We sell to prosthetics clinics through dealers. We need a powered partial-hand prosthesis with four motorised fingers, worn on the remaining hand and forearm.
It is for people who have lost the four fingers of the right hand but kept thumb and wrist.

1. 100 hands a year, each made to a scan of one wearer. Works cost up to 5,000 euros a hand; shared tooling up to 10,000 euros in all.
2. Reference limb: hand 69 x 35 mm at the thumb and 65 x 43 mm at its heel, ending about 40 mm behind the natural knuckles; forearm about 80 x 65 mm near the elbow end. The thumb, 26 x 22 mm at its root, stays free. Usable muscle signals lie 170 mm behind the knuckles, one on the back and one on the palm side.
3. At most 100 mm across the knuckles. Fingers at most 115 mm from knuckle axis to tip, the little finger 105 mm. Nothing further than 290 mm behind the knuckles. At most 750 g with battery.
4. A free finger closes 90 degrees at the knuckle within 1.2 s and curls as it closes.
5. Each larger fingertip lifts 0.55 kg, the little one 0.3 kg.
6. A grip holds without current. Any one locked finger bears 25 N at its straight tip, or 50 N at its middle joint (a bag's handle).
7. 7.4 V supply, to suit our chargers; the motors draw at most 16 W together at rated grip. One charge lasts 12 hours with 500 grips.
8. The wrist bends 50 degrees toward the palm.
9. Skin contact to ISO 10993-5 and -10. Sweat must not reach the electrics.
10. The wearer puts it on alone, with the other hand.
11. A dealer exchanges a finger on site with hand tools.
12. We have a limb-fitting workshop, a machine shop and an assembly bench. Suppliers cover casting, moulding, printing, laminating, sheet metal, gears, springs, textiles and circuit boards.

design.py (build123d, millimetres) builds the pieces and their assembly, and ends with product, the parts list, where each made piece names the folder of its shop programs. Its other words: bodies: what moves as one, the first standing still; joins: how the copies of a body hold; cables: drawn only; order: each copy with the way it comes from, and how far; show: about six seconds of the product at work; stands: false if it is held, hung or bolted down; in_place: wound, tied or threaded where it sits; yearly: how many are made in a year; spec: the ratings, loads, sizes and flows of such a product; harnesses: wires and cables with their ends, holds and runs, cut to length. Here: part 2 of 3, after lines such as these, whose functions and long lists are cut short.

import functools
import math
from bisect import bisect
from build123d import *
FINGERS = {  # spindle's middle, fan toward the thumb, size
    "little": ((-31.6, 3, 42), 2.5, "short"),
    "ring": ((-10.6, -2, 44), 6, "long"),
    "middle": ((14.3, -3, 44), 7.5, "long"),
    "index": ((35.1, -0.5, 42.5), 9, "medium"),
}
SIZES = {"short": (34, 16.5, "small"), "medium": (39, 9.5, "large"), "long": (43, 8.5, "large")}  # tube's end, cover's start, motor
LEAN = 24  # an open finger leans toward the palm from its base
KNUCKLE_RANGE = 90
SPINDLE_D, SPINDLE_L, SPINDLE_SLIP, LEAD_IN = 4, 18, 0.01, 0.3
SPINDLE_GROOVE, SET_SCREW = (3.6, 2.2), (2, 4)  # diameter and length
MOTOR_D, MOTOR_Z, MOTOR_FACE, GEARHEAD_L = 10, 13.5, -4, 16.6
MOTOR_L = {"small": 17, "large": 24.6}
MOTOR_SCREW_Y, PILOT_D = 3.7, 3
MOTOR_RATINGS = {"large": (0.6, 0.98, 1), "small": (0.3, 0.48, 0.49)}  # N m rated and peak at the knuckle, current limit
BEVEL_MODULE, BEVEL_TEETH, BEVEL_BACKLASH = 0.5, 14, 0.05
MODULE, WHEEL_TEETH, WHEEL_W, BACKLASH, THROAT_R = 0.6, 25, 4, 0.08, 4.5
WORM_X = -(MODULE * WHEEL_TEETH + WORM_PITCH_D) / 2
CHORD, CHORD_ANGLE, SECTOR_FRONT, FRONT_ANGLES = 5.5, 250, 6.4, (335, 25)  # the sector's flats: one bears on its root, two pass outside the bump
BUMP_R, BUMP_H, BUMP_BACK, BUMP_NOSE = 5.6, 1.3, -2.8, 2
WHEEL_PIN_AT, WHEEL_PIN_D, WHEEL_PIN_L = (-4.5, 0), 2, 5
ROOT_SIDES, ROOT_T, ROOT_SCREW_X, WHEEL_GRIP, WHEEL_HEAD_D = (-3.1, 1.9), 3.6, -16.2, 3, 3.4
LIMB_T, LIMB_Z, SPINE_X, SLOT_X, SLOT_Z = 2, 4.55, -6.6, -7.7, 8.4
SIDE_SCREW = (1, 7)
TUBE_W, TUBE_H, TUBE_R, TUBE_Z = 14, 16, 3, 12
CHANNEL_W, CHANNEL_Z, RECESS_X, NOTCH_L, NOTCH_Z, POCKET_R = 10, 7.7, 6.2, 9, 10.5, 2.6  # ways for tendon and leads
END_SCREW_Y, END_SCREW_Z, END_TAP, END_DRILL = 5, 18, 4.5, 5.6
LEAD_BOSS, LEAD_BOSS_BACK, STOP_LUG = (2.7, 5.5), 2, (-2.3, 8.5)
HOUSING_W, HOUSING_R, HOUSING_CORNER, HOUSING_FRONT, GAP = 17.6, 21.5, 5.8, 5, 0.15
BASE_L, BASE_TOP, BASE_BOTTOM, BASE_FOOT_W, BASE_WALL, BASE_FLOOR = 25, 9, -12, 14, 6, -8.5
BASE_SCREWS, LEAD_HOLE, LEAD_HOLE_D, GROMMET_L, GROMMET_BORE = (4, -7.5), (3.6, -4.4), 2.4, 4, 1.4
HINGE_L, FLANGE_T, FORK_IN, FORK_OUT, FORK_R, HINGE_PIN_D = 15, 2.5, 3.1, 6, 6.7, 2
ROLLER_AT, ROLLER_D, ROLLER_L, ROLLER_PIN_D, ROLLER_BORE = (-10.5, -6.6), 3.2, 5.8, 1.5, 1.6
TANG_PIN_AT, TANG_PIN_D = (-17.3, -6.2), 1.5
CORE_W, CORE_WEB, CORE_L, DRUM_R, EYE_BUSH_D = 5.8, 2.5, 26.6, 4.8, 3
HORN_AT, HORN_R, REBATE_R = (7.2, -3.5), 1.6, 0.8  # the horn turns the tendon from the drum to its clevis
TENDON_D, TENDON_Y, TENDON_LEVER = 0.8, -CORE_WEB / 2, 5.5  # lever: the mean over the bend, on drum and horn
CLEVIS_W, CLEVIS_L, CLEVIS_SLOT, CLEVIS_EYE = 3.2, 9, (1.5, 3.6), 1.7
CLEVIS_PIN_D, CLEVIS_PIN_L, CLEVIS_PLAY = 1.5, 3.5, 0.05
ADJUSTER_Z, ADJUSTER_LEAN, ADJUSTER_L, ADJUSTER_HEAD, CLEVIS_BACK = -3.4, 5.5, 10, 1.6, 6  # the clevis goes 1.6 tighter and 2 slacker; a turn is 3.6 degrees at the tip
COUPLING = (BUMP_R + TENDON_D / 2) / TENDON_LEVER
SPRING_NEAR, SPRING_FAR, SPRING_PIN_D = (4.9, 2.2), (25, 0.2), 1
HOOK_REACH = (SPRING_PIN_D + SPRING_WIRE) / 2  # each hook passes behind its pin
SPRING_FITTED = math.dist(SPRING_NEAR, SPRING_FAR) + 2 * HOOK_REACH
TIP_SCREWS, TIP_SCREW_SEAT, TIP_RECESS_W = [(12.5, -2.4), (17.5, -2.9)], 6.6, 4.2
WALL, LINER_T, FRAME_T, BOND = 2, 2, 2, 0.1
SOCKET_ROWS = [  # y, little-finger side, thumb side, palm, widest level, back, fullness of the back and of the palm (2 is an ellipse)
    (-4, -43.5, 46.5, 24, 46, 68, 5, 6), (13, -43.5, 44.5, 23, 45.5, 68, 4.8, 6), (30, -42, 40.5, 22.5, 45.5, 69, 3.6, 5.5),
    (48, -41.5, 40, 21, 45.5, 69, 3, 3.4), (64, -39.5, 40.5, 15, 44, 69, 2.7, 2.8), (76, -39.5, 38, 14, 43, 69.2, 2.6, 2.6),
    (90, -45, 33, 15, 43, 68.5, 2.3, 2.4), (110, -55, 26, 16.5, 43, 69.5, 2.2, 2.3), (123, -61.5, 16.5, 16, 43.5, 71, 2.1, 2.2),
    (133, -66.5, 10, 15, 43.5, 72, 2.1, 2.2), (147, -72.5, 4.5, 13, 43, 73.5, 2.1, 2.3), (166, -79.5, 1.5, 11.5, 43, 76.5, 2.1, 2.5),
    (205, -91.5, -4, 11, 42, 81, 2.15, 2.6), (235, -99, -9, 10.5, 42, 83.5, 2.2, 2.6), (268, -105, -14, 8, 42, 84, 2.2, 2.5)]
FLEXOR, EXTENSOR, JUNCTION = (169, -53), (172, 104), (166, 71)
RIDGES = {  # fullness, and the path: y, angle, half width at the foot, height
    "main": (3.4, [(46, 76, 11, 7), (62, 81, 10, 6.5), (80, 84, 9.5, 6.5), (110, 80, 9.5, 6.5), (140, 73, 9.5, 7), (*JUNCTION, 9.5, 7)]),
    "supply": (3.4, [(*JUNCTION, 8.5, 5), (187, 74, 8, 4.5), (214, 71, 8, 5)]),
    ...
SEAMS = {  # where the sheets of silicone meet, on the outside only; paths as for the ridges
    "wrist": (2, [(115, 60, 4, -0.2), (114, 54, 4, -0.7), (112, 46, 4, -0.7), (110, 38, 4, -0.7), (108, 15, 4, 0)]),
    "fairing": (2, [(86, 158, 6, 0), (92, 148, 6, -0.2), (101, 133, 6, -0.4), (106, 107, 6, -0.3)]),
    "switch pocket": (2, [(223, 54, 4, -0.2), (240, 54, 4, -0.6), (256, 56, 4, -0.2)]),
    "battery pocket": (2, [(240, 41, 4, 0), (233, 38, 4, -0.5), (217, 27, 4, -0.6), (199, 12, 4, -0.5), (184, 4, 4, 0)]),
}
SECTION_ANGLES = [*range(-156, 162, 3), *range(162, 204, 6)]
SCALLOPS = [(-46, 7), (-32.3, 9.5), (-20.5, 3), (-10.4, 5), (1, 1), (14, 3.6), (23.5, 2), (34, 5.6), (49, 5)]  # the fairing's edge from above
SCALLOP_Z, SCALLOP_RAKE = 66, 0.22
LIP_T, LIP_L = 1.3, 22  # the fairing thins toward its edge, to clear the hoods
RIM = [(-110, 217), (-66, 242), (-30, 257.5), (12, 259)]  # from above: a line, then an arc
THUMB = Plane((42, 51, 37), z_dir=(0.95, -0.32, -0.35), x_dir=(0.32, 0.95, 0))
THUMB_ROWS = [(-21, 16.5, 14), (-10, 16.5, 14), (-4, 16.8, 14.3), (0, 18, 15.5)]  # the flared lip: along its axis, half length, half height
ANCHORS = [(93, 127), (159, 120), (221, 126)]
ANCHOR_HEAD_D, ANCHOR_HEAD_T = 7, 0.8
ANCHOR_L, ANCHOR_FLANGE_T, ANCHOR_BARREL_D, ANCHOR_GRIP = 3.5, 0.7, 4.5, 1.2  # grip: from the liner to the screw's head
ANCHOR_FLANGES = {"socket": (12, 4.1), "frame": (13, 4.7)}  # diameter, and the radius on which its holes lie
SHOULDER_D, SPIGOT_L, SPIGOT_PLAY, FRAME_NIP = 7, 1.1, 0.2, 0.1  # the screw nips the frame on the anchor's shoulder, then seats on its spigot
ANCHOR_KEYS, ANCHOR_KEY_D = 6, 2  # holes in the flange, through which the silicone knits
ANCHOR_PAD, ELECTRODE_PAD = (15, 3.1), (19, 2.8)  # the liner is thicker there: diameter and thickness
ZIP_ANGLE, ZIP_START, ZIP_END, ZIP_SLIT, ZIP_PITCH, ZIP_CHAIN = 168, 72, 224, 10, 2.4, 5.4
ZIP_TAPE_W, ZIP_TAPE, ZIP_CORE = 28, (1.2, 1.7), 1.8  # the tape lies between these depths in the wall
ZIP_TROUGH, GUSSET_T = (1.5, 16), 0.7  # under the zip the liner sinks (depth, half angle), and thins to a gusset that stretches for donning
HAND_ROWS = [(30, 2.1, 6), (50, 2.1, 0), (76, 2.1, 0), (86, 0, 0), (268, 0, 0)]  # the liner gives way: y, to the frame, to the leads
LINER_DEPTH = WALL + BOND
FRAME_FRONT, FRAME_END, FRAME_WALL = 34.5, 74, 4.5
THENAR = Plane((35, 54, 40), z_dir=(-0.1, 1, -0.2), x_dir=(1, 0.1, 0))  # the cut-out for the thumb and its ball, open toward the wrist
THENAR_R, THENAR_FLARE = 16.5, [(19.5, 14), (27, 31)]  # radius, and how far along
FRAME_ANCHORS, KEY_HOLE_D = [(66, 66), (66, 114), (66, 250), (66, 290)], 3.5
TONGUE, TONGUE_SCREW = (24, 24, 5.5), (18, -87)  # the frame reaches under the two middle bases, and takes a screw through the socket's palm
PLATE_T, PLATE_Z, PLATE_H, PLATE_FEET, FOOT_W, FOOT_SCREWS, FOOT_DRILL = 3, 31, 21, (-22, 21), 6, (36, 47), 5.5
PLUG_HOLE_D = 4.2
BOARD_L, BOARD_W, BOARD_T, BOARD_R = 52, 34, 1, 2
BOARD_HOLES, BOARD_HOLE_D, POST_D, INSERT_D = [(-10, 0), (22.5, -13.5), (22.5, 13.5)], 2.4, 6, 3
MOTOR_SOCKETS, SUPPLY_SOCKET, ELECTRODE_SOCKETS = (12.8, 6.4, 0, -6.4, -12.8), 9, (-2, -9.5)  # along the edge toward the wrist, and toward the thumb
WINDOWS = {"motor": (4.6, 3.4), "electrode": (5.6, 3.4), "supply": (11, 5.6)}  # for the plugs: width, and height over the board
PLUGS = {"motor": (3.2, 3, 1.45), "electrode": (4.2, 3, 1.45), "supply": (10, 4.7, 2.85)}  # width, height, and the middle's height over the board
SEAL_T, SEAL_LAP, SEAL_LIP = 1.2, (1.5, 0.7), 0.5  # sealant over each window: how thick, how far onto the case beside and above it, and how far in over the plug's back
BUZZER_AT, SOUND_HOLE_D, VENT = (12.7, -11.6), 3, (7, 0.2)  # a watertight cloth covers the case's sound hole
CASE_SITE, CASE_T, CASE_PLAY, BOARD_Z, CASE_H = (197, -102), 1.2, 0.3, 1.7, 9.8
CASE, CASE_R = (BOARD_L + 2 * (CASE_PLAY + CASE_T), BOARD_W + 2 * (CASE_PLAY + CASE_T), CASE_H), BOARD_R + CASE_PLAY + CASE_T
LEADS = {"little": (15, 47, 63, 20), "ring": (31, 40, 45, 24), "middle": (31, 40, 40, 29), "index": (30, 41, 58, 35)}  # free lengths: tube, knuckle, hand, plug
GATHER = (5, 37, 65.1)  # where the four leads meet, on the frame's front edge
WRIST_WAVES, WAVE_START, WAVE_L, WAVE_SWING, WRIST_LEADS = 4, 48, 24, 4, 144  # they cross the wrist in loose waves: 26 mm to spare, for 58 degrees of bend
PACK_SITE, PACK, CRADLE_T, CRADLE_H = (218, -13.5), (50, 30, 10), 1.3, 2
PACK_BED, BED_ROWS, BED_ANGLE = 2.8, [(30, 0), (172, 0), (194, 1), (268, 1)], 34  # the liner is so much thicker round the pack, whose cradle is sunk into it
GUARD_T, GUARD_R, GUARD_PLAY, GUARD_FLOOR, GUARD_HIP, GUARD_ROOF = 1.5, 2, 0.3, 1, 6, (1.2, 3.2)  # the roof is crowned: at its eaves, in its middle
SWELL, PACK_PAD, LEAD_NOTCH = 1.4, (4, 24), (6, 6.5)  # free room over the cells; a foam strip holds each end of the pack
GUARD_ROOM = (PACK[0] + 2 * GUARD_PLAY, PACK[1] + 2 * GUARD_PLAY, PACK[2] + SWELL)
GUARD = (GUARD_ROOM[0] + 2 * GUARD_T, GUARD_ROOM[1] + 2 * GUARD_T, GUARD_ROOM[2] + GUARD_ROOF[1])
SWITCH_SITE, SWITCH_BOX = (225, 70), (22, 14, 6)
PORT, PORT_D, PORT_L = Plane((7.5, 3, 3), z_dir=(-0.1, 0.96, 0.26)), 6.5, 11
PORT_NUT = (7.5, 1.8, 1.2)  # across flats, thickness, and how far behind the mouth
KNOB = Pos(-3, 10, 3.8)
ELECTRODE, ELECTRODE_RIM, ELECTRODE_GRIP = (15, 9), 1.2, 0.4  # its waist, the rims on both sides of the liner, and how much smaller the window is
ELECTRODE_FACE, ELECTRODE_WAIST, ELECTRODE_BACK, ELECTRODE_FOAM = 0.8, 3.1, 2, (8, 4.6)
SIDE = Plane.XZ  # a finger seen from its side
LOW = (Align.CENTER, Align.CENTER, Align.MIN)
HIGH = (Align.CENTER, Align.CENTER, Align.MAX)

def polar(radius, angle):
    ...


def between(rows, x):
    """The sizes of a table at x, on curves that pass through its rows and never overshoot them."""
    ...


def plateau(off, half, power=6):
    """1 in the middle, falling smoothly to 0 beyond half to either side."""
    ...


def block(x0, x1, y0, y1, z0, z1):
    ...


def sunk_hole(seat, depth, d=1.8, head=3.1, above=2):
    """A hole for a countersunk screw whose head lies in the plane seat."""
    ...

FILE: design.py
def make_screw(d, length, head_d, head_h, key, kind="cap"):
    """A cap, button or sunk head with a hexagon socket; the shank points to -Z."""
    r, top = d / 2, 0 if kind == "sunk" else head_h
    head = {"cap": [(r, 0), (head_d / 2, 0), (head_d / 2, 0.9 * top), (head_d / 2 - 0.1, top)],
            "button": [(r, 0), (head_d / 2, 0), (head_d / 2, 0.15 * top), (0.4 * head_d, 0.65 * top), (0.22 * head_d, top)],
            "sunk": [(r, -head_h), (head_d / 2, 0)]}[kind]
    with BuildPart() as screw:
        with BuildSketch(Plane.XZ):
            Polygon((0, -length), (0.8 * r, -length), (r, 0.2 * r - length), *head, (0, top), align=None)
        revolve(axis=Axis.Z)
        with BuildSketch(Plane.XY.offset(top)):
            RegularPolygon(key / 2, 6, major_radius=False)
        extrude(amount=-max(0.6 * head_h, 0.35 * d), mode=Mode.SUBTRACT)
    return screw.part


# ---- Places within a finger

MOTOR_AT = Pos(MOTOR_FACE, 0, MOTOR_Z) * Rot(0, 90, 0)
HALF_TOOTH = Rot(0, 0, 180 / BEVEL_TEETH)
APEX = Pos(WORM_X, 0, MOTOR_Z)
MOTOR_SEATS = [Plane((MOTOR_FACE - LIMB_T, y, MOTOR_Z), z_dir=(-1, 0, 0)) for y in (-MOTOR_SCREW_Y, MOTOR_SCREW_Y)]
SIDE_SEATS = [Plane((SIDE_SCREW[0], s * HOUSING_W / 2, SIDE_SCREW[1]), z_dir=(0, s, 0)) for s in (-1, 1)]
END_SEATS = [Plane((FLANGE_T - HINGE_L, y, END_SCREW_Z - TUBE_Z), z_dir=(1, 0, 0)) for y in (-END_SCREW_Y, END_SCREW_Y)]
TIP_SEATS = [Plane((x, TIP_SCREW_SEAT, z), z_dir=(0, 1, 0)) for x, z in TIP_SCREWS]
WHEEL_SEAT = SIDE.location * Rot(0, 0, CHORD_ANGLE) * Plane.YZ.offset(CHORD + WHEEL_GRIP).location
ROOT_SEAT, TAIL_SEAT = Rot(0, LEAN, 0) * WHEEL_SEAT, Plane((ROOT_SCREW_X, 0, BASE_BOTTOM), z_dir=(0, 0, -1))
SPRING_WAY = Vector(SPRING_FAR[0] - SPRING_NEAR[0], 0, SPRING_FAR[1] - SPRING_NEAR[1])
SPRING_AT = Plane((SPRING_NEAR[0], 0, SPRING_NEAR[1]), x_dir=(SPRING_WAY.Z, 0, -SPRING_WAY.X), z_dir=SPRING_WAY).offset(-HOOK_REACH).location
WHEEL_PIN_SEAT = SIDE.location * Pos(*WHEEL_PIN_AT, WHEEL_W / 2 + BUMP_H - WHEEL_PIN_L)
SET_SCREW_SEAT = SIDE.location * Rot(0, 0, FRONT_ANGLES[0]) * Plane.YZ.offset(SPINDLE_GROOVE[0] / 2 + SET_SCREW[1]).location
ADJUSTER_SEAT = Pos(CORE_L, TENDON_Y, ADJUSTER_Z) * Rot(0, 90 + ADJUSTER_LEAN, 0)
CLEVIS_AT = ADJUSTER_SEAT * Pos(0, 0, -CLEVIS_BACK)

BASES = {name: Pos(*at) * Rot(0, 0, fan - 90) for name, (at, fan, _) in FINGERS.items()}
KNUCKLES = {name: at * Rot(0, LEAN, 0) for name, at in BASES.items()}
HINGES = {name: at * Pos(SIZES[FINGERS[name][2]][0] + HINGE_L, 0, TUBE_Z) for name, at in KNUCKLES.items()}
LEAD_SLEEVES = {name: at * Pos(SIZES[FINGERS[name][2]][1] + LEAD_BOSS_BACK, *LEAD_BOSS) * Rot(0, 90, 0) for name, at in KNUCKLES.items()}


def across(at, length):
    """The place of a pin that lies centred across a finger."""
    return Pos(at[0], length / 2, at[1]) * Rot(90, 0, 0)


def each(frames, *places):
    """Those places in each of the four fingers."""
    return [frame * place for frame in frames.values() for place in places or [Pos()]]


def point(frame, *at):
    return list((frame * Pos(*at)).position)


def way(frame, *along):
    return list((frame * Pos(*along)).position - frame.position)


# ---- Socket, liner and frame, in the product's frame

def on_arm(y, angle):
    """A point of the socket's outside, without its ridges."""
    x0, x1, z0, level, z1, back, palm = between(SOCKET_ROWS, y)
    c, s = polar(1, angle)
    n, height = (back, z1 - level) if s > 0 else (palm, level - z0)
    r = ((2 * abs(c) / (x1 - x0)) ** n + (abs(s) / height) ** n) ** (-1 / n)
    return Vector((x0 + x1) / 2 + r * c, y, level + r * s)


@functools.cache
def outward(y, angle):
    """The point there, the way out within its section, and how much the wall's slope along the arm widens a cut through it."""
    round_it, along = on_arm(y, angle + 0.5) - on_arm(y, angle - 0.5), on_arm(y + 3, angle) - on_arm(y - 3, angle)
    normal = Vector(round_it.Z, 0, -round_it.X).normalized()
    return on_arm(y, angle), normal, math.hypot(1, along.dot(normal) / 6)


def under_skin(y, angle, depth):
    at, normal, slope = outward(y, angle)
    return at - normal * depth * slope


def on_liner(y, angle, depth=0.0):
    """A point at a depth under the liner's outside."""
    frame, leads = between(HAND_ROWS, y)
    depth += LINER_DEPTH + max(frame, ZIP_TROUGH[0] * plateau(angle - ZIP_ANGLE, ZIP_TROUGH[1]))
    at, (level, top) = under_skin(y, angle, depth), between(SOCKET_ROWS, y)[3:5]
    return at - Vector(0, 0, leads * (max(at.Z - level, 0) / (top - level - depth)) ** 1.3)


def liner_wall(y, angle):
    """The liner's thickness: less in the gusset behind the frame, more round the pack."""
    gusset = (1 - between(HAND_ROWS, y)[0] / HAND_ROWS[0][1]) * plateau(angle - ZIP_ANGLE, ZIP_TROUGH[1])
    return LINER_T - (LINER_T - GUSSET_T) * gusset + PACK_BED * between(BED_ROWS, y)[0] * plateau(angle - PACK_SITE[1], BED_ANGLE, 4)


def site(y, angle, depth, on=on_arm):
    """A plane at a depth under the socket's outside, or the liner's: Z out, X up the arm."""
    round_it, along = on(y, angle + 2) - on(y, angle - 2), on(y + 3, angle) - on(y - 3, angle)
    return Plane(on(y, angle), x_dir=along, z_dir=along.cross(round_it)).offset(-depth)


RIDGE_PATHS, SEAM_PATHS = ([(fullness, [(tuple(on_arm(y, angle)), width, height) for y, angle, width, height in path]) for fullness, path in table.values()]
                           for table in (RIDGES, SEAMS))
SOCKET_SEATS = [site(*at, LINER_DEPTH - ANCHOR_GRIP) for at in ANCHORS]  # where a screw's head meets its anchor
FRAME_SEATS = [site(*at, -ANCHOR_GRIP, on_liner) for at in FRAME_ANCHORS]
ANCHOR_SEATS = SOCKET_SEATS + FRAME_SEATS
FRAME_SCREW_SEATS = [seat.offset(FRAME_NIP) for seat in FRAME_SEATS]
TONGUE_SEAT = Plane(under_skin(*TONGUE_SCREW, LINER_DEPTH + BOND), z_dir=(0, 0, -1))
PALM_SEAT = TONGUE_SEAT.offset(ANCHOR_GRIP)
ELECTRODE_SEATS = [site(*at, LINER_DEPTH + ELECTRODE_PAD[1]) for at in (EXTENSOR, FLEXOR)]
GUARD_SEAT, CASE_SEAT = site(*PACK_SITE, LINER_DEPTH + 0.5 + PACK_BED), site(*CASE_SITE, LINER_DEPTH + 0.5)
PACK_SEAT, SWITCH_SEAT = GUARD_SEAT.offset(GUARD_FLOOR), site(*SWITCH_SITE, LINER_DEPTH)
BOARD_SEAT, VENT_AT = CASE_SEAT.offset(BOARD_Z), CASE_SEAT.location * Pos(*BUZZER_AT, CASE_H)
SLIDER_SEAT = site(ZIP_END - 6, ZIP_ANGLE, ZIP_TAPE[0])
FOOT_SEATS = [Plane((x, FRAME_FRONT + FRAME_WALL, z), z_dir=(0, 1, 0)) for x in PLATE_FEET for z in FOOT_SCREWS]


def ridge_height(at, depth):
    """How far the ridges, pockets, webs and seams lift the wall at a point; where they meet they blend."""
    heights, narrower = [], 0.8 * depth
    for fullness, path in RIDGE_PATHS + ([] if depth else SEAM_PATHS):
        most = 0
        for (a, w0, h0), (b, w1, h1) in zip(path, path[1:]):
            t = min(max(sum((p - u) * (v - u) for p, u, v in zip(at, a, b)) / math.dist(a, b) ** 2, 0), 1)
            off = math.dist(at, [u + t * (v - u) for u, v in zip(a, b)]) / (w0 + t * (w1 - w0) - narrower * (h0 > 0))
            if off < 1:
                most = max(most, (h0 + t * (h1 - h0)) * (1 - off ** fullness) ** 2, key=abs)
        heights.append(most)
    return sum(h ** 8 for h in heights if h > 0) ** (1 / 8) + min(heights)


def ring_of(points, angles):
    return Wire([Edge.make_spline(points, periodic=True, parameters=[*angles, angles[0] + 360])])


@functools.cache
def socket_body(depth):
    """The socket's outside (depth 0) or its room (depth WALL), whose ridges are the cable ways."""
    sections = []
    for y in range(SOCKET_ROWS[0][0], SOCKET_ROWS[-1][0] + 1, 2):
        spots = [(*outward(y, angle), 1 - (1 - LIP_T / WALL) * plateau(y, LIP_L) * plateau(angle - 90, 110, 16)) for angle in SECTION_ANGLES]
        sections.append(ring_of([at + normal * (ridge_height(tuple(at), depth) - depth * slope * lip) for at, normal, slope, lip in spots], SECTION_ANGLES))
    return Solid.make_loft(sections)


@functools.cache
def liner_body(start, end, depth=None):
    """The form at a depth under the liner's outside; with none, its inside."""
    angles, count = [*range(-90, 135, 9), *range(135, 207, 6), *range(207, 270, 9)], round((end - start) / 5)
    stations = [start + (end - start) * k / count for k in range(count + 1)]
    return Solid.make_loft([ring_of([on_liner(y, angle, liner_wall(y, angle) if depth is None else depth) for angle in angles], angles) for y in stations])


def thumb_body(less=0.0):
    """The lip round the wearer's thumb, or with less, the opening through it."""
    rows = [(d - 2 * bool(less) * (d == THUMB_ROWS[0][0]) + 0.3 * bool(less), a - less, b - less) for d, a, b in THUMB_ROWS]
    return Solid.make_loft([Wire([Edge.make_ellipse(a, b, THUMB.offset(d))]) for d, a, b in rows])


def anchor_hole(seat, d=ANCHOR_BARREL_D):
    with BuildPart() as hole:
        Cylinder(ANCHOR_HEAD_D / 2, 3, align=LOW)
        Cylinder(d / 2, 2.2, align=HIGH)
    return seat.location * hole.part


def key_holes():
    """With the frame off the liner, a key reaches each finger's two screws through these"""
    wall = FRAME_FRONT + FRAME_WALL
    return [Solid.make_cylinder(KEY_HOLE_D / 2, FRAME_WALL, Plane((x - (wall - y) * math.tan(math.radians(fan)), FRAME_FRONT, z + up), z_dir=(0, 1, 0)))
            for (x, y, z), fan, _ in FINGERS.values() for up in BASE_SCREWS]


def beyond_rim():
    with BuildPart() as waste:
        with BuildSketch(Plane.XY.offset(-10)):
            with BuildLine():
                ThreePointArc(*RIM[1:])
                Polyline(RIM[-1], (RIM[-1][0], 280), (RIM[0][0], 280), *RIM[:2])
            make_face()
        extrude(amount=110)
    return waste.part


def before_fairing():
    with BuildPart() as waste:
        with BuildSketch(Plane.XY.offset(SCALLOP_Z)):
            with BuildLine():
                for k in range(0, len(SCALLOPS) - 1, 2):
                    ThreePointArc(*SCALLOPS[k:k + 3])
                Polyline(SCALLOPS[-1], (SCALLOPS[-1][0], -30), (SCALLOPS[0][0], -30), SCALLOPS[0])
            make_face()
        extrude(amount=50, dir=(0, SCALLOP_RAKE, -1), both=True)
    return waste.part


def strip(start, end, width, top, bottom, angle=ZIP_ANGLE):
    """A strip along the arm, between two depths under the socket's outside."""
    sections, count = [], round((end - start) / 4.2)
    for k in range(count + 1):
        y = start + (end - start) * k / count
        half = width / 2 / (on_arm(y, angle + 0.5) - on_arm(y, angle - 0.5)).length
        over, under = ([under_skin(y, angle + s * half, depth) for s in (-1, -0.5, 0, 0.5, 1)] for depth in (top, bottom))
        sections.append(Wire([Edge.make_spline(over, parameters=range(5)), Edge.make_line(over[-1], under[-1]),
                              Edge.make_spline(under[::-1], parameters=range(5)), Edge.make_line(under[0], over[0])]))
    return Solid.make_loft(sections)


@functools.cache
def socket_outside():
    """The socket with its edges and openings, before it is hollowed."""
    with BuildPart() as outside:
        add([socket_body(0), thumb_body()])
        add([beyond_rim(), before_fairing(), thumb_body(WALL)], mode=Mode.SUBTRACT)
        add(strip(ZIP_START, ZIP_END + 12, ZIP_SLIT, -3, WALL + 2), mode=Mode.SUBTRACT)
        add([*map(anchor_hole, SOCKET_SEATS), anchor_hole(PALM_SEAT, 3)], mode=Mode.SUBTRACT)
        with Locations(SWITCH_SEAT.location * PORT.location):
            Cylinder(PORT_D / 2, PORT_L, align=LOW, mode=Mode.SUBTRACT)
        with Locations(SWITCH_SEAT.location * KNOB * Pos(1, 1.5, 0)):
            Box(8, 9, 4.4, mode=Mode.SUBTRACT)
        with Locations(VENT_AT):
            Cylinder(SOUND_HOLE_D / 2, 8, align=LOW, mode=Mode.SUBTRACT)
    return outside.part


def zip_rebate():
    """The zip's tape is bedded in silicone adhesive under the lips of the slit, 9 mm on each side"""
    return strip(ZIP_START - 5.5, ZIP_END + 14, ZIP_TAPE_W + 0.6, ZIP_TAPE[0] - BOND / 2, WALL + 1)


def make_socket():
    with BuildPart() as socket:
        add(socket_outside())
        add(socket_body(WALL), mode=Mode.SUBTRACT)
        add(zip_rebate(), mode=Mode.SUBTRACT)
    return socket.part


@functools.cache
def liner_outside():
    with BuildPart() as outside:
        add(liner_body(FRAME_FRONT + FRAME_WALL + BOND, SOCKET_ROWS[-1][0], 0))
        for seat, (length, width, _), corner, rim in ((GUARD_SEAT, GUARD, GUARD_R, CRADLE_H + PACK_BED), (CASE_SEAT, CASE, CASE_R, CRADLE_H)):
            with BuildSketch(seat.offset(-6.5)):  # a cradle whose rim grips the pack's guard, and one for the controller
                RectangleRounded(length + 2 * CRADLE_T, width + 2 * CRADLE_T, corner + CRADLE_T)
            extrude(amount=6.5 + rim)
            with BuildSketch(seat):
                RectangleRounded(length - 0.5, width - 0.5, corner - 0.25)
            extrude(amount=rim, mode=Mode.SUBTRACT)
        add([beyond_rim(), thumb_body(WALL + 0.2)], mode=Mode.SUBTRACT)
        with BuildSketch(*ELECTRODE_SEATS):
            SlotOverall(*[size + 2 * ELECTRODE_RIM + 0.6 for size in ELECTRODE])
        extrude(amount=ELECTRODE_WAIST)
        with BuildSketch(*[seat.offset(-1) for seat in ELECTRODE_SEATS]):
            SlotOverall(*[size - ELECTRODE_GRIP for size in ELECTRODE])
        extrude(amount=ELECTRODE_WAIST + 2, mode=Mode.SUBTRACT)
    return outside.part


@functools.cache
def liner_room():
    pads = [(seat.offset(-ANCHOR_GRIP - ANCHOR_PAD[1]), ANCHOR_PAD[0]) for seat in ANCHOR_SEATS] + [(seat, ELECTRODE_PAD[0]) for seat in ELECTRODE_SEATS]
    with BuildPart() as room:
        add(liner_body(FRAME_FRONT + FRAME_WALL + BOND + LINER_T, SOCKET_ROWS[-1][0]))
        for face, d in pads:
            with Locations(face):
                Cone(d / 2, d / 2 + 4, 3, align=LOW, mode=Mode.SUBTRACT)
    return room.part


def make_liner():
    """The layer on the wearer's skin, unslit and shut at its end against sweat, with the anchors cured in"""
    with BuildPart() as liner:
        add(liner_outside())
        add(liner_room(), mode=Mode.SUBTRACT)
        add(cured_anchors(), mode=Mode.SUBTRACT)
    return liner.part


def thenar_room():
    with BuildPart() as room:
        with BuildSketch(Plane.XZ):
            with BuildLine():
                end = CenterArc((0, 0), THENAR_R, -90, 80)
                Spline(end @ 1, *THENAR_FLARE, tangents=[end % 1, (1, 1)])
                Polyline(THENAR_FLARE[-1], (THENAR_FLARE[-1][0], 40), (0, 40), end @ 0)
            make_face()
        revolve(axis=Axis.Z)
    return THENAR.location * room.part


def make_frame():
    with BuildPart() as frame:
        add(liner_body(FRAME_FRONT, FRAME_END, -FRAME_T - BOND / 2))
        with BuildSketch(Plane(TONGUE_SEAT.origin)):
            with Locations((0, TONGUE[1] / 2 - 5)):
                RectangleRounded(*TONGUE[:2], 2)
            Circle(2, mode=Mode.SUBTRACT)  # heat-set insert M3
        extrude(amount=TONGUE[2])
        add(liner_body(FRAME_FRONT + FRAME_WALL, FRAME_END + 2, -BOND / 2), mode=Mode.SUBTRACT)
        add(thenar_room(), mode=Mode.SUBTRACT)
        add([sunk_hole(seat, FRAME_WALL, 3.4, 6.7, 0.5) for seat in FOOT_SEATS], mode=Mode.SUBTRACT)
        add([*[anchor_hole(seat, ANCHOR_BARREL_D + SPIGOT_PLAY) for seat in FRAME_SCREW_SEATS], *key_holes()], mode=Mode.SUBTRACT)
        with Locations(*[seat.offset(-SPIGOT_L) for seat in FRAME_SEATS]):  # a flat for each anchor's shoulder
            Cylinder(SHOULDER_D / 2 + SPIGOT_PLAY, 1, align=HIGH, mode=Mode.SUBTRACT)
    return frame.part


def plate_outline():
    """The plate from above: a facet square to each finger, and two feet that stand on the frame."""
    at = lambda name, side, back=0: tuple(point(BASES[name], -BASE_L - back, side, 0)[:2])

    def behind(name, x):
        (x0, y0), (x1, y1) = at(name, 0, PLATE_T), at(name, 1, PLATE_T)
        return x, y0 + (x - x0) * (y1 - y0) / (x1 - x0)

    def foot(x, right, left):
        return [behind(right, x + FOOT_W / 2), (x + FOOT_W / 2, FRAME_FRONT), (x - FOOT_W / 2, FRAME_FRONT), behind(left, x - FOOT_W / 2)]

    corners = [at("little", -6), at("little", 10), at("ring", -9), at("ring", 14), at("middle", -8), at("middle", 7.5), at("index", -7.5),
               at("index", 6.8), at("index", 6.8, PLATE_T), *foot(PLATE_FEET[1], "index", "middle"), at("middle", -5.5, PLATE_T),
               at("ring", 15, PLATE_T), *foot(PLATE_FEET[0], "ring", "little"), at("little", -6, PLATE_T)]
    inside = [b for a, b, c in zip(corners[-1:] + corners, corners, corners[1:] + corners[:1])
              if (b[0] - a[0]) * (c[1] - b[1]) < (b[1] - a[1]) * (c[0] - b[0])]
    with BuildSketch() as outline:
        Polygon(*corners, align=None)
        fillet([v for v in outline.vertices() if any(math.dist((v.X, v.Y), p) < 0.01 for p in inside)], POCKET_R)
    return outline.sketch


def plate_holes():
    """(place on a facet, diameter): two screws and the motor's plug for each finger."""
    spots = [*[((0, z), 3.4) for z in BASE_SCREWS], (LEAD_HOLE, PLUG_HOLE_D)]
    return [(frame * Pos(-BASE_L, *at) * Rot(0, 90, 0), d) for frame in BASES.values() for at, d in spots]

def make_mounting_plate():
    with BuildPart() as plate:
        extrude(Pos(0, 0, PLATE_Z) * plate_outline(), PLATE_H, dir=(0, 0, 1))
        for at, d in plate_holes():
            with Locations(at):
                Cylinder(d / 2, 30, mode=Mode.SUBTRACT)
        with Locations(*[seat.offset(-FRAME_WALL) for seat in FOOT_SEATS]):
            Cylinder(1.5, FOOT_DRILL, align=HIGH, mode=Mode.SUBTRACT)
    return plate.part


def anchor_blank(kind):
    flange, keys = ANCHOR_FLANGES[kind]
    with BuildPart() as blank:
        Cylinder(ANCHOR_BARREL_D / 2, ANCHOR_L, align=HIGH)
        chamfer(blank.edges().sort_by(Axis.Z)[-1], 0.3)
        if kind == "frame":
            with Locations((0, 0, -SPIGOT_L)):
                Cylinder(SHOULDER_D / 2, ANCHOR_L - SPIGOT_L, align=HIGH)
        with BuildSketch(Plane.XY.offset(-ANCHOR_L)):
            Circle(flange / 2)
            with PolarLocations(keys, ANCHOR_KEYS):
                Circle(ANCHOR_KEY_D / 2, mode=Mode.SUBTRACT)
        extrude(amount=ANCHOR_FLANGE_T)
    return blank.part


def cured_anchors():
    return [seat.location * anchor_blank(kind) for seats, kind in ((SOCKET_SEATS, "socket"), (FRAME_SEATS, "frame")) for seat in seats]


def make_screw_anchor(kind):
    """Its primed flange lies within the liner's wall, so it neither turns nor pulls out: four of them spread 50 N at 0.17 MPa."""
    with BuildPart() as anchor:
        add(anchor_blank(kind))
        Hole(1.5)
    return anchor.part


def make_battery_guard():
    """A hard cap over the soft pack. It stands on its floor, so a knock goes round the cells"""
    length, width, height = GUARD
    eaves = GUARD_ROOM[2] + GUARD_ROOF[0]
    with BuildPart() as guard:
        with BuildSketch(Plane.YZ) as section:
            with BuildLine():
                roof = ThreePointArc((width / 2, eaves), (0, height), (-width / 2, eaves))
                Polyline(roof @ 1, (-width / 2, 0), (width / 2, 0), roof @ 0)
            make_face()
            fillet(section.vertices().group_by(Axis.Y)[-1], GUARD_T)
        extrude(amount=length / 2, both=True)
        with BuildSketch():
            RectangleRounded(length, width, GUARD_R)
        extrude(amount=height, mode=Mode.INTERSECT)
        with BuildSketch(Plane.XZ):  # hipped at both ends
            Polygon(*[(side * x, z) for side in (1, -1) for x, z in ((length / 2, 0), (length / 2, GUARD_ROOM[2]), (length / 2 - GUARD_T, eaves), (length / 2 - GUARD_HIP, height))[::side]], align=None)
        extrude(amount=width, both=True, mode=Mode.INTERSECT)
        Box(*GUARD_ROOM, align=LOW, mode=Mode.SUBTRACT)
        add(block(-length, 0, -LEAD_NOTCH[0] / 2, LEAD_NOTCH[0] / 2, 0, LEAD_NOTCH[1]), mode=Mode.SUBTRACT)
    return guard.part


def make_battery_floor():
    with BuildPart() as floor:
        with BuildSketch():
            RectangleRounded(*GUARD[:2], GUARD_R)
        extrude(amount=GUARD_FLOOR)
    return floor.part


def make_controller_board():
    with BuildPart() as board:
        with BuildSketch():
            RectangleRounded(BOARD_L, BOARD_W, BOARD_R)
            with Locations(*BOARD_HOLES):
                Circle(BOARD_HOLE_D / 2, mode=Mode.SUBTRACT)
        extrude(amount=BOARD_T)
    return board.part


def case_windows(side):
    """(place on the board's edge with Y outward, plug), on the side toward the wrist or toward the thumb."""
    top = BOARD_Z + BOARD_T
    if side == "wrist":
        return [(Pos(-BOARD_L / 2, y, top) * Rot(0, 0, 90), "motor") for y in MOTOR_SOCKETS[:len(FINGERS)]]
    return [*[(Pos(x, BOARD_W / 2, top), "electrode") for x in ELECTRODE_SOCKETS], (Pos(SUPPLY_SOCKET, BOARD_W / 2, top), "supply")]


def make_controller_case():
    """A hard cap over the board, which is screwed to its posts; the plugs fill its windows"""
    top = BOARD_Z + BOARD_T
    with BuildPart() as case:
        add(make_case(CASE, CASE_R))
        with BuildSketch():
            RectangleRounded(CASE[0] - 2 * CASE_T, CASE[1] - 2 * CASE_T, CASE_R - CASE_T)
        extrude(amount=CASE_H - CASE_T, mode=Mode.SUBTRACT)
        with Locations(*[(x, y, top) for x, y in BOARD_HOLES]):
            Cylinder(POST_D / 2, CASE_H - CASE_T - top, align=LOW)
            Cylinder(INSERT_D / 2, 4.5, align=LOW, mode=Mode.SUBTRACT)
        with Locations(BUZZER_AT):
            Hole(SOUND_HOLE_D / 2)
        for at, plug in case_windows("wrist") + case_windows("thumb"):
            with Locations(at):
                Box(WINDOWS[plug][0], 4, WINDOWS[plug][1], align=LOW, mode=Mode.SUBTRACT)
    return case.part


def make_controller_floor():
    """Shuts the case from below, and clamps the board on three pads"""
    with BuildPart() as floor:
        with BuildSketch():
            RectangleRounded(BOARD_L, BOARD_W, BOARD_R)
        extrude(amount=CASE_T)
        with Locations(*BOARD_HOLES):
            Cylinder(POST_D / 2, BOARD_Z, align=LOW)
        add([sunk_hole(Plane((x, y, 0), z_dir=(0, 0, -1)), BOARD_Z, BOARD_HOLE_D, 3.8) for x, y in BOARD_HOLES], mode=Mode.SUBTRACT)
    return floor.part


# ---- Bought parts of the socket

def make_plug_seal(side):
    """Sealant, run in once the plugs are home in contact grease: it fills the windows and beds the wires, and peels off for service"""
    wall = CASE_PLAY + CASE_T
    with BuildPart() as seal:
        for at, plug in case_windows(side):
            width, height = WINDOWS[plug]
            add(at * block(-width / 2 - SEAL_LAP[0], width / 2 + SEAL_LAP[0], CASE_PLAY, wall + SEAL_T, CRADLE_H - BOARD_Z - BOARD_T, height + SEAL_LAP[1]))
        for at, plug in case_windows(side):
            width, height, middle = PLUGS[plug]
            for less, reach in ((0, wall + CASE_PLAY), (SEAL_LIP, wall + SEAL_T)):
                add(at * block(less - width / 2, width / 2 - less, 0, reach, middle - height / 2 + less, middle + height / 2 - less), mode=Mode.SUBTRACT)
        add(make_controller_case(), mode=Mode.SUBTRACT)
    return seal.part


def make_zip_tape():
    with BuildPart() as tape:
        add(strip(ZIP_START - 5, ZIP_END, ZIP_TAPE_W, *ZIP_TAPE))
        add(strip(ZIP_START + 2, ZIP_END + 2, ZIP_CORE, 0, WALL), mode=Mode.SUBTRACT)
    return tape.part


def make_zip_chain():
    """Two rows of teeth that lock into each other, from the bottom stop to the slider; under the tape they are one bar"""
    start, end, (top, bottom) = ZIP_START + 2, ZIP_END - 11.6, ZIP_TAPE
    teeth, y = [], start + 1
    while y < end - 1:
        seat = site(y, ZIP_ANGLE, top - 0.15)
        teeth.append(seat.location * Pos(0, (-1) ** len(teeth) * (ZIP_CHAIN / 4 + 0.15), 0))
        y += ZIP_PITCH / 2 * seat.x_dir.Y
    with BuildPart() as chain:
        add([strip(start, end, ZIP_CORE, top - 0.9, bottom + 0.5), strip(start + 0.5, end - 1, ZIP_CHAIN, bottom + 0.1, bottom + 1.1)])
        with Locations(*teeth):
            Box(ZIP_PITCH * 0.55, ZIP_CHAIN / 2 - 0.3, 1.2, align=LOW)
    return chain.part


def make_zip_slider():
    with BuildPart() as slider:
        with BuildSketch() as outline:
            Polygon((-5.7, -3.2), (0, -3.2), (2, -4.8), (6, -4.8), (6, 4.8), (2, 4.8), (0, 3.2), (-5.7, 3.2), align=None)
            fillet(outline.vertices().group_by(Axis.X)[-1], 2.5)
        extrude(amount=2.4)
        extrude(Pos(0, 0, -0.9) * outline.sketch, 1, dir=(0, 0, -1))  # the lower plate, on a wedge between the tapes
        add(block(2.5, 5.5, -0.6, 0.6, -1, 0))
        with BuildSketch(Plane.XZ):
            with Locations((1.5, 3.2)):
                RectangleRounded(8, 4.4, 1.5)
                RectangleRounded(5.6, 1.6, 0.5, mode=Mode.SUBTRACT)
        extrude(amount=1.1, both=True)
    return slider.part


def make_zip_pull():
    """Lies in XY; its cross bar, on the X axis, hangs in the slider's bridge."""
    with BuildPart() as pull:
        with BuildSketch():
            with Locations((0, 8.8)):
                RectangleRounded(8.5, 19, 1.2)
            with Locations((0, 2.2), (0, 7), (0, 15)):
                RectangleRounded(5.6, 3.2, 0.6, mode=Mode.SUBTRACT)
        extrude(amount=0.45, both=True)
    return pull.part


def make_electrode():
    """Buttoned into the liner by its waist; the contacts face -Z."""
    with BuildPart() as electrode:
        with BuildSketch():
            SlotOverall(*ELECTRODE)
        extrude(amount=ELECTRODE_WAIST)
        for level, height in ((0, -ELECTRODE_FACE), (ELECTRODE_WAIST, ELECTRODE_BACK)):
            with BuildSketch(Plane.XY.offset(level)):
                SlotOverall(*[size + 2 * ELECTRODE_RIM for size in ELECTRODE])
            extrude(amount=height)
        ends = electrode.edges().group_by(Axis.Z)
        chamfer(ends[0] + ends[-1], 0.6)
        with Locations((0, 0, -ELECTRODE_FACE)), GridLocations(4.5, 0, 3, 1):
            Box(2.4, 6, 0.5, align=HIGH)
    return electrode.part


def make_case(size, corner):
    with BuildPart() as case:
        Box(*size, align=LOW)
        fillet(case.edges().filter_by(Axis.Z), corner)
        fillet(case.edges().group_by(Axis.Z)[-1], corner / 2)
    return case.part


def make_switch_box():
    with BuildPart() as box:
        add(make_case(SWITCH_BOX, 3))
        with Locations(KNOB):
            Box(5, 7, 3.6)
        with Locations(PORT):
            Cylinder(PORT_D / 2, PORT_L, align=LOW, mode=Mode.SUBTRACT)
            Cylinder(PORT_D / 2 - 0.8, PORT_L - 0.4, align=LOW)
        with Locations(PORT.offset(PORT_L)):
            Cylinder(1.2, 8, align=HIGH, mode=Mode.SUBTRACT)
    return box.part


def make_charge_port():
    with BuildPart() as port:
        Cylinder(PORT_D / 2, PORT_L, align=LOW)
        with BuildSketch(Plane.XY.offset(PORT_L - PORT_NUT[2])):
            RegularPolygon(PORT_NUT[0] / 2, 6, major_radius=False)
        extrude(amount=-PORT_NUT[1])
        Hole(PORT_D / 2 - 0.8)
    return port.part


def finger_product(name):
    """Bodies, joints, joins and order of assembly of one finger."""
    k, size = list(FINGERS).index(name), FINGERS[name][2]
    base, knuckle, hinge, motor = BASES[name], KNUCKLES[name], HINGES[name], SIZES[size][2]
    so_far = [f[2] for f in FINGERS.values()][:k + 1]
    one = lambda piece: f"{piece}-{k + 1}"
    two = lambda piece: [f"{piece}-{2 * k + 1}", f"{piece}-{2 * k + 2}"]
    tube, sleeve, cover = (f"{piece} {size}-{so_far.count(size)}" for piece in ("Motor tube", "Sleeve", "Finger cover"))
    case, output = (f"{piece} {motor}-{[SIZES[s][2] for s in so_far].count(motor)}" for piece in ("Gearmotor", "Gearmotor shaft"))
    worm_bevel, motor_bevel = two("Bevel gear")
    first, tip, worm, shaft = (f"{name} {body}" for body in ("first segment", "tip", "worm", "motor shaft"))
    drive, middle, axis = f"{name} knuckle", f"{name} middle joint", way(knuckle, 0, 1, 0)
    put = lambda copies, along, travel: {"put": [copies] if isinstance(copies, str) else copies, "from": way(knuckle, *along), "travel": travel}
    chord_x, chord_z = polar(1, CHORD_ANGLE)
    lane, wrap, drum = -(WHEEL_W + BUMP_H) / 2, BUMP_R + TENDON_D / 2, DRUM_R + TENDON_D / 2
    tendon = [["socket", point(knuckle, WHEEL_PIN_AT[0], lane, WHEEL_PIN_AT[1] + WHEEL_PIN_D / 2), way(knuckle, 0.3, 0, 1)],
              ["socket", point(knuckle, BUMP_BACK - 0.3, lane, 4.2), way(knuckle, 0.3, 0, 1)],
              *[["socket", point(knuckle, wrap * x, lane, wrap * z), way(knuckle, z, 0, -x)] for x, z in (polar(1, 106), polar(1, 90))],
              [first, point(knuckle, 2, lane, wrap), way(knuckle, 1, 0, 0)],
              [first, point(hinge, ROLLER_AT[0], TENDON_Y, ROLLER_AT[1] + (ROLLER_D + TENDON_D) / 2), way(hinge, 1, 0, 0)],
              [first, point(hinge, -0.5, TENDON_Y, -drum), way(hinge, 1, 0, 0)],
              *[[tip, point(hinge, drum * x, TENDON_Y, drum * z), way(hinge, -z, 0, x)] for x, z in [polar(1, -52)]],
              [tip, point(hinge, HORN_AT[0], TENDON_Y, HORN_AT[1] + HORN_R + TENDON_D / 2), way(hinge, 1, 0, 0)],
              [tip, point(hinge * CLEVIS_AT, 0, 0, CLEVIS_EYE - CLEVIS_L - CLEVIS_PIN_D / 2), way(hinge * CLEVIS_AT, 0, 0, 1)]]
    tags, rise = MOTOR_FACE + GEARHEAD_L + MOTOR_L[motor] + 0.8, point(base, -BASE_L - PLATE_T - 1.8, LEAD_HOLE[0] + 0.2, 0)
    rated, peak, amps = MOTOR_RATINGS[motor]
    return {
        "bodies": {first: [one("Gear bracket"), one("Knuckle housing"), tube, sleeve, cover, case, one("Hinge piece"), one("Hinge pin"), one("Tendon roller"),
                           one("Roller pin"), one("Tang pin"), one("Near spring pin"), one("Lead sleeve"), *two("Worm bush"), *two("Thrust washer"),
                           *two("Motor screw"), *two("Side screw"), *two("Hinge screw")],
                   tip: [*map(one, ("Tip core", "Eye bush", "Tip shell", "Far spring pin", "Return spring", "Tendon clevis", "Clevis pin", "Tendon screw")), *two("Tip screw")],
                   worm: [one("Worm"), one("Worm shaft"), worm_bevel],
                   shaft: [output, motor_bevel]},
        "joins": [*[[insert, one("Knuckle base"), "press"] for insert in (*two("Base insert"), one("Lead grommet"))],
                  *[[bush, one("Gear bracket"), "press"] for bush in two("Worm bush")], [one("Worm shaft"), one("Worm"), "glue"],
                  [worm_bevel, one("Worm shaft"), "glue"], [motor_bevel, output, "glue"], [one("Lead sleeve"), sleeve, "press"],
                  [cover, sleeve, "press"], [cover, one("Tip shell"), "press"],
                  *[[one(pin), one("Hinge piece"), "press"] for pin in ("Hinge pin", "Roller pin", "Near spring pin")], [one("Tang pin"), tube, "press"],
                  [one("Far spring pin"), one("Tip core"), "press"], [one("Eye bush"), one("Tip core"), "press"], [one("Tendon pin"), one("Wheel sector"), "press"]],
        # Opening ends with the bracket on the base's ledge, closing with the fingertip on the palm; the stall there stops the motor
        "joints": [{"name": drive, "type": "hinge", "on": "socket", "moves": first, "at": point(knuckle, 0, 0, 0), "axis": axis, "range": [0, KNUCKLE_RANGE]},
                   {"name": middle, "type": "hinge", "on": first, "moves": tip, "at": point(hinge, 0, 0, 0), "axis": axis,
                    "range": [0, KNUCKLE_RANGE * COUPLING], "flexes": cover},
                   {"name": worm, "type": "hinge", "on": first, "moves": worm, "at": point(knuckle, WORM_X, 0, 0), "axis": way(knuckle, 0, 0, 1)},
                   {"name": shaft, "type": "hinge", "on": first, "moves": shaft, "at": point(knuckle, MOTOR_FACE, 0, MOTOR_Z), "axis": way(knuckle, 1, 0, 0)}],
        "couples": [{"follows": worm, "drive": drive, "ratio": WHEEL_TEETH, "between": [one("Worm"), one("Wheel sector")]},
                    {"follows": shaft, "drive": worm, "ratio": 1, "between": [motor_bevel, worm_bevel]},
                    {"follows": middle, "drive": drive, "ratio": COUPLING, "cable": True}],
        "springs": [{"copy": one("Return spring"), "from": [first, point(hinge * SPRING_AT, 0, 0, 0)], "to": [tip, point(hinge * SPRING_AT, 0, 0, SPRING_FITTED)]}],
        # The tendon is a pre-stretched endless loop of UHMWPE fibre (700 N), served like a bowstring. Its near eye goes on the wheel's pin before the knuckle is
        # joined, and the bracket's cheek keeps it there. The far eye is threaded through sleeve and hinge piece, laid over tang pin, roller and horn, and pinned in the clevis.
        # With cover and tip shell off, the tendon screw sets the fingertip; the set screw and the clevis pin free a worn loop.
        "cables": [{"d": TENDON_D, "finish": "white cord", "through": tendon}],
        "drives": [{"joint": drive, "by": [case, output], "rated": rated, "peak": peak, "speed": 85, "brake": False}],
        "tools": [{"on": one("Tip shell"), "at": point(hinge, 40, 0, -14), "payload_kg": {"large": 0.55, "small": 0.3}[motor]}],
        "loads": [{"on": one("Hinge piece"), "newtons": 50, "way": way(knuckle, 0, 0, 1), "at": point(hinge, 0, 0, -FORK_R)}],
        # Worm, wheel and bevels are packed with MoS2 grease, which also holds the washers in place. Wheel and root screws are tightened once the spindle is in
        "order": [{"group": f"{name} finger", "steps": [
            {"put": [one("Gear bracket")]}, put(two("Worm bush")[1], (0, 0, 1), 16),
            put([case, output], (1, 0, 0), 15), put(two("Motor screw"), (-1, 0, 0), 15), put(motor_bevel, (-1, 0, 0), 12),
            put(worm_bevel, (-1, 0, 0), 12), put(two("Thrust washer"), (-1, 0, 0), 10), put(one("Worm"), (-1, 0, 0), 12),
            put(one("Worm shaft"), (0, 0, -1), 22), put(two("Worm bush")[0], (0, 0, -1), 6),
            put(tube, (1, 0, 0), 50), put(one("Knuckle housing"), (-1, 0, 0), 35),
            *[put(screw, (0, side, 0), 8) for screw, side in zip(two("Side screw"), (-1, 1))],
            {"group": f"{name} base", "steps": [{"put": [one("Knuckle base")]}, {"put": [*two("Base insert"), one("Lead grommet")], "from": way(base, -1, 0, 0), "travel": 8},
                                                {"put": [one("Wheel root")], "from": [0, 0, 1], "travel": 20}, {"put": [one("Root screw")], "from": [0, 0, -1], "travel": 10},
                                                {"group": f"{name} wheel", "steps": [{"put": [one("Wheel sector")]}, put(one("Tendon pin"), (0, 1, 0), 8)]},
                                                put(f"@{name} wheel", (0, 0, 1), 20), put(one("Wheel screw"), (chord_x, 0, chord_z), 20)]},
            {"put": [f"@{name} base"], "path": [way(knuckle, 1.5, 0, 0), way(knuckle, 0, 0, -22)]}, put(one("Spindle"), (0, 1, 0), 20),
            {"put": [one("Spindle screw")], "from": way(knuckle * SET_SCREW_SEAT, 0, 0, 1), "travel": 10},
            {"group": f"{name} sleeve", "steps": [{"put": [sleeve]}, put(one("Lead sleeve"), (-1, 0, 0), 8)]},
            put(f"@{name} sleeve", (1, 0, 0), 40), put(one("Hinge piece"), (1, 0, 0), 8), put(one("Tang pin"), (0, 1, 0), 18), put(two("Hinge screw"), (1, 0, 0), 30),
            put(one("Tendon roller"), (0, 0, -1), 8), put(one("Roller pin"), (0, 1, 0), 16),
            {"group": f"{name} core", "steps": [{"put": [one("Tip core")]}, put([one("Far spring pin"), one("Eye bush")], (0, 1, 0), 8)]},
            put(f"@{name} core", (1, 0, 0), 16), put([one("Hinge pin"), one("Near spring pin")], (0, 1, 0), 16),
            put(one("Tendon clevis"), (0, -1, 0), 8), put(one("Clevis pin"), (0, -1, 0), 8),
            {"put": [one("Tendon screw")], "from": way(hinge * ADJUSTER_SEAT, 0, 0, 1), "travel": 14},
            put(one("Return spring"), (0.1, 0, 1), 10), put(one("Tip shell"), (1, 0, 0), 32), put(two("Tip screw"), (0, 1, 0), 12)]}],
        "ends": {f"{name} motor": {"on": case, "by": "solder", "at": point(knuckle, tags, 0, MOTOR_Z - 0.6), "out": way(knuckle, 0, 0, -1), "row": axis, "pitch": 3, "after": case},
                 f"{name} plug": {"board": "Controller board-1", "ref": f"J{k + 4}", "fitted_in_place": True, "keyed": "lead lengths"}},
        "holds": {f"{name} tube": {"by": one("Lead sleeve"), "at": point(LEAD_SLEEVES[name], 0, 0, GROMMET_L / 2), "along": way(knuckle, -1, 0, 0), "after": one("Hinge piece")},
                  f"{name} base": {"by": one("Lead grommet"), "at": point(base, GROMMET_L / 2 - BASE_L, *LEAD_HOLE), "along": way(base, -1, 0, 0), "after": one("Hinge piece")}},
        "runs": [[f"{name} motor", LEADS[name][0], point(knuckle, tags - 1.2, 1, 8.4), point(knuckle, tags - 5, 2.4, 6), f"{name} tube",
                  LEADS[name][1], point(knuckle, 5, -lane, 3.5), point(knuckle, 1, -lane, -3.5), point(knuckle, -5, -lane, -7.5), f"{name} base",
                  LEADS[name][2], rise, [rise[0], rise[1], 50], [(rise[0] + GATHER[0]) / 2, 29, 58], [GATHER[0], 32, 63], "hand"],
                 ["fan", LEADS[name][3], point(BOARD_SEAT.location, -BOARD_L / 2 - 7, MOTOR_SOCKETS[k] + 1.5, 1.5), f"{name} plug"]],
        "wires": [[f"M{k + 1}{pole}", f"{name} plug.{n + 1}", f"{name} motor.{n + 1}", f"AWG30 flex {colour}", round(amps * rated / peak, 2)]  # at rated torque
                  for n, (pole, colour) in enumerate((("A", "red"), ("B", "black")))],
        "covers": [put(cover, (1, 0, 0), 100)],
    }


def made(folder, material, finish, **more):
    return {"folder": folder, "material": material, "finish": finish, **more}


def thread(d, pitch, start, end, male=False):
    return {"male": male, "d": d, "pitch": pitch, "from": list(start), "to": list(end)}


def stainless(name, **more):
    return {"bought": name, "material": "stainless steel 304", "finish": "stainless steel", **more}


def small_sunk_screw(length):
    return stainless(f"countersunk socket screw M1.6x{length} A2", threads=[thread(1.6, 0.35, (0, 0, -0.75), (0, 0, -length), male=True)])


def gearmotor_pieces(motor, watts, grams):
    unit = {"bought": f"DC gear motor 10 mm 7.4 V {watts} W 25000 rpm with planetary gearbox 64:1", "material": "steel", "finish": "steel"}
    return {f"Gearmotor {motor}": {**unit, "grams": grams, "threads": [thread(1.6, 0.35, (0, y, 0), (0, y, 3)) for y in (-MOTOR_SCREW_Y, MOTOR_SCREW_Y)]},
            f"Gearmotor shaft {motor}": {**unit, "grams": 0.3}}


OLIVE, PALE = "#60643e plastic", "#8f8a70 plastic"
FINGER_PIECES = {
    "Knuckle base": made("knuckle_base", "PA12", OLIVE),
    "Wheel root": made("wheel_root", "aluminium 7075-T6", "aluminium"),
    "Wheel sector": made("wheel_sector", "phosphor bronze", "bronze"),
    "Knuckle housing": made("knuckle_housing", "PA12", OLIVE),
    "Gear bracket": made("gear_bracket", "aluminium 7075-T6", "aluminium"),
    "Worm": made("worm", "stainless steel 420", "steel"),
    "Worm shaft": made("worm_shaft", "stainless steel 420", "steel"),
    "Worm bush": made("worm_bush", "phosphor bronze", "bronze"),
    **{f"Motor tube {size}": made(f"motor_tube_{size}", "aluminium 6061-T6", "aluminium") for size in SIZES},
    **{f"Sleeve {size}": made(f"sleeve_{size}", "PA12", "#f0eedc plastic") for size in SIZES},
    **{f"Finger cover {size}": made(f"finger_cover_{size}", "silicone", "#cfc8a8 clear") for size in SIZES},
    "Hinge piece": made("hinge_piece", "PA12", "#7d806e plastic"),
    "Tendon roller": made("tendon_roller", "stainless steel 303", "stainless steel"),
    "Tip core": made("tip_core", "aluminium 7075-T6", "aluminium"),
    "Eye bush": made("eye_bush", "phosphor bronze", "bronze"),
    "Tendon clevis": made("tendon_clevis", "stainless steel 303", "stainless steel"),
    "Tip shell": made("tip_shell", "PA12", PALE),
    "Return spring": made("return_spring", "spring steel", "steel"),
    **gearmotor_pieces("large", 1.5, 16.7),
    **gearmotor_pieces("small", 0.75, 13.7),
    "Bevel gear": {"bought": "mitre gear module 0.5, 14 teeth, D-bore 2, hardened steel", "material": "steel", "finish": "steel"},
    "Spindle": stainless(f"hinge pin {SPINDLE_D} x {SPINDLE_L} with a groove for a set screw"),
    "Tendon pin": {**stainless(f"hardened pin {WHEEL_PIN_D} x {WHEEL_PIN_L} with knurled end"), "material": "stainless steel 420"},
    "Clevis pin": stainless(f"dowel pin {CLEVIS_PIN_D} x {CLEVIS_PIN_L}"),
    "Hinge pin": stainless("hinge pin 2 x 12 with knurled end"),
    "Roller pin": stainless("hinge pin 1.5 x 12 with knurled end"),
    "Tang pin": stainless(f"hinge pin {TANG_PIN_D} x {TUBE_W} with knurled end"),
    "Near spring pin": stainless("coiled spring pin ISO 8750 1 x 12"),
    "Far spring pin": stainless("coiled spring pin ISO 8750 1 x 5"),
    "Thrust washer": {"bought": "hardened thrust washer 3.5 x 6 x 0.5", "material": "steel", "finish": "steel"},
    "Base insert": {"bought": "INSERT M3x5"},
    "Lead grommet": {"bought": "stepped rubber grommet 1.4 x 2.4 x 4.2", "material": "rubber", "finish": "black rubber"},
    "Lead sleeve": {"bought": "rubber cable sleeve 1.4 x 2.4 x 4", "material": "rubber", "finish": "black rubber"},
    # Every screw that goes into metal is set with medium threadlocker
    "Root screw": stainless("countersunk socket screw M2x6 A2", threads=[thread(2, 0.4, (0, 0, -0.9), (0, 0, -6), male=True)]),
    "Wheel screw": {"bought": "ISO4762 M1.6x6"},
    "Hinge screw": {"bought": "ISO4762 M1.6x6", "finish": "stainless steel"},
    "Motor screw": small_sunk_screw(4),
    "Side screw": small_sunk_screw(5),
    "Tip screw": small_sunk_screw(6),
    "Tendon screw": {"bought": f"ISO4762 M1.6x{ADJUSTER_L}"},
    "Spindle screw": {"bought": f"ISO4026 M{SET_SCREW[0]}x{SET_SCREW[1]}"},
}


SWITCH = "switch box with slide switch 5 A and three-pole charge port 8.4 V"
ZIP = "closed-end metal zip no. 5, 160 mm"
SOCKET_PIECES = {
    "Socket": made("socket", "silicone", "#b08058 rubber"),
    "Liner": made("liner", "silicone", "#c9a27e rubber"),
    "Frame": made("frame", "PA12", "black plastic"),
    "Battery guard": made("battery_guard", "PA12", "black plastic"),
    "Battery floor": made("battery_floor", "PA12", "black plastic"),
    "Controller case": made("controller_case", "PA12", "black plastic"),
    "Controller floor": made("controller_floor", "PA12", "black plastic"),
    "Mounting plate": made("mounting_plate", "aluminium 6061-T6", "black anodised aluminium"),
    "Screw anchor": made("screw_anchor", "stainless steel 316", "stainless steel"),
    "Frame anchor": made("frame_anchor", "stainless steel 316", "stainless steel"),
    "Controller board": made("controller_board", "FR4", "green plastic"),
    "Base screw": {"bought": "ISO7380 M3x8"},
    "Frame screw": {"bought": "ISO10642 M3x8"},
    **{name: stainless(f"wafer-head socket screw M3x{length} A2", threads=[thread(3, 0.5, (0, 0, 0), (0, 0, -length), male=True)])
       for name, length in (("Anchor screw", 3), ("Palm screw", 6))},
    "Tongue insert": FINGER_PIECES["Base insert"],
    "Board screw": FINGER_PIECES["Root screw"],
    "Board insert": {"bought": "INSERT M2x3"},
    "Sound vent": {"bought": "self-adhesive acoustic vent cloth 7 mm, watertight", "material": "fabric", "finish": "black fabric"},
    **{f"{name} plug seal": {"bought": "soft polyurethane sealant for electronics", "material": "rubber", "finish": "black rubber"} for name in ("Motor", "Input")},
    "Battery pad": {"bought": "self-adhesive foam strip 24 x 4 x 2", "material": "foam", "finish": "black rubber"},
    "Electrode pad": {"bought": "self-adhesive foam disc 8 x 6", "material": "foam", "finish": "black rubber"},  # squeezed by a quarter: it presses the electrode on the skin
    "Electrode": {"bought": "myoelectric electrode with amplifier 3.3 V", "material": "ABS", "finish": "dark grey plastic", "grams": 2},
    "Battery": {"bought": "lithium polymer pack 7.4 V 800 mAh with protection board, 5 A fuse and thermistor", "finish": "blue plastic", "grams": 34},
    "Switch box": {"bought": SWITCH, "material": "ABS", "finish": "black plastic", "grams": 2.5},
    "Charge port": {"bought": SWITCH, "material": "brass", "finish": "chrome", "grams": 1.5},
    "Zip tape": {"bought": ZIP, "material": "fabric", "finish": "black fabric", "grams": 1},
    "Zip chain": {"bought": ZIP, "material": "nickel silver", "finish": "nickel", "grams": 4},
    "Zip slider": {"bought": ZIP, "material": "zinc", "finish": "nickel", "grams": 1.5},
    "Zip pull": {"bought": ZIP, "material": "zinc", "finish": "nickel", "grams": 0.5},
}


def out_of(copy, seat, travel=12, side=1):
    return {"put": [copy] if isinstance(copy, str) else copy, "from": list(seat.z_dir * side), "travel": travel}


def copies(piece, count):
    return [f"{piece}-{k + 1}" for k in range(count)]


def grip(seconds, *angles):
    return {"move": {f"{name} knuckle": angle for name, angle in zip(FINGERS, angles)}, "seconds": seconds}


def of_fingers(key):
    return [item for name in FINGERS for item in finger_product(name)[key]]


def named_in_fingers(key):
    return {label: item for name in FINGERS for label, item in finger_product(name)[key].items()}


def in_ridge(*sites):
    return [list(site(y, angle, LINER_DEPTH - 2.2).origin) for y, angle in sites]


def wrist_waves():
    """Points of the motor leads, from side to side within the main ridge."""
    points = []
    for k in range(1, 4 * WRIST_WAVES):
        y = WAVE_START + k * WAVE_L / 4
        seat = site(y, between(RIDGES["main"][1], y)[0], LINER_DEPTH - 1.9)
        points.append(point(seat.location, 0, WAVE_SWING * polar(1, 90 * k)[1], 0))
    return points


def bonded(here, toward):
    """A saddle of silicone adhesive, which knits with the liner."""
    at, ahead = (site(*spot, LINER_DEPTH - 1.9).origin for spot in (here, toward))
    return {"by": "glue", "on": "Liner-1", "at": list(at), "along": list((ahead - at).normalized())}


def lead_of(copy, seat, at, out, row):
    return {"on": copy, "by": "lead", "at": point(seat.location, *at), "out": way(seat.location, *out), "row": way(seat.location, *row), "pitch": 1.2}


def finger_harness():
    """The four motor leads: up the main ridge, round the thumb side and into the controller, each with a plug of its own."""
    return {
        "name": "Finger leads", "after": "@controller", "ends": named_in_fingers("ends"),
        "holds": {**named_in_fingers("holds"), "hand": {"by": "tape", "on": "Frame-1", "at": list(GATHER), "along": [0, 0.94, 0.34]},
                  "ridge": bonded((150, 72), (156, 71)), "branch": bonded((165, 12), (163, 0)),
                  "fan": bonded((158, -66), (159, -74))},
        "runs": [*of_fingers("runs"),
                 ["hand", WRIST_LEADS, *wrist_waves(), "ridge",
                  52, *in_ridge((162, 68), (167, 57), (168.5, 45), (167, 25)), "branch", 53, *in_ridge((160, -24), (156.5, -50)), "fan"]],
        "wires": of_fingers("wires")}
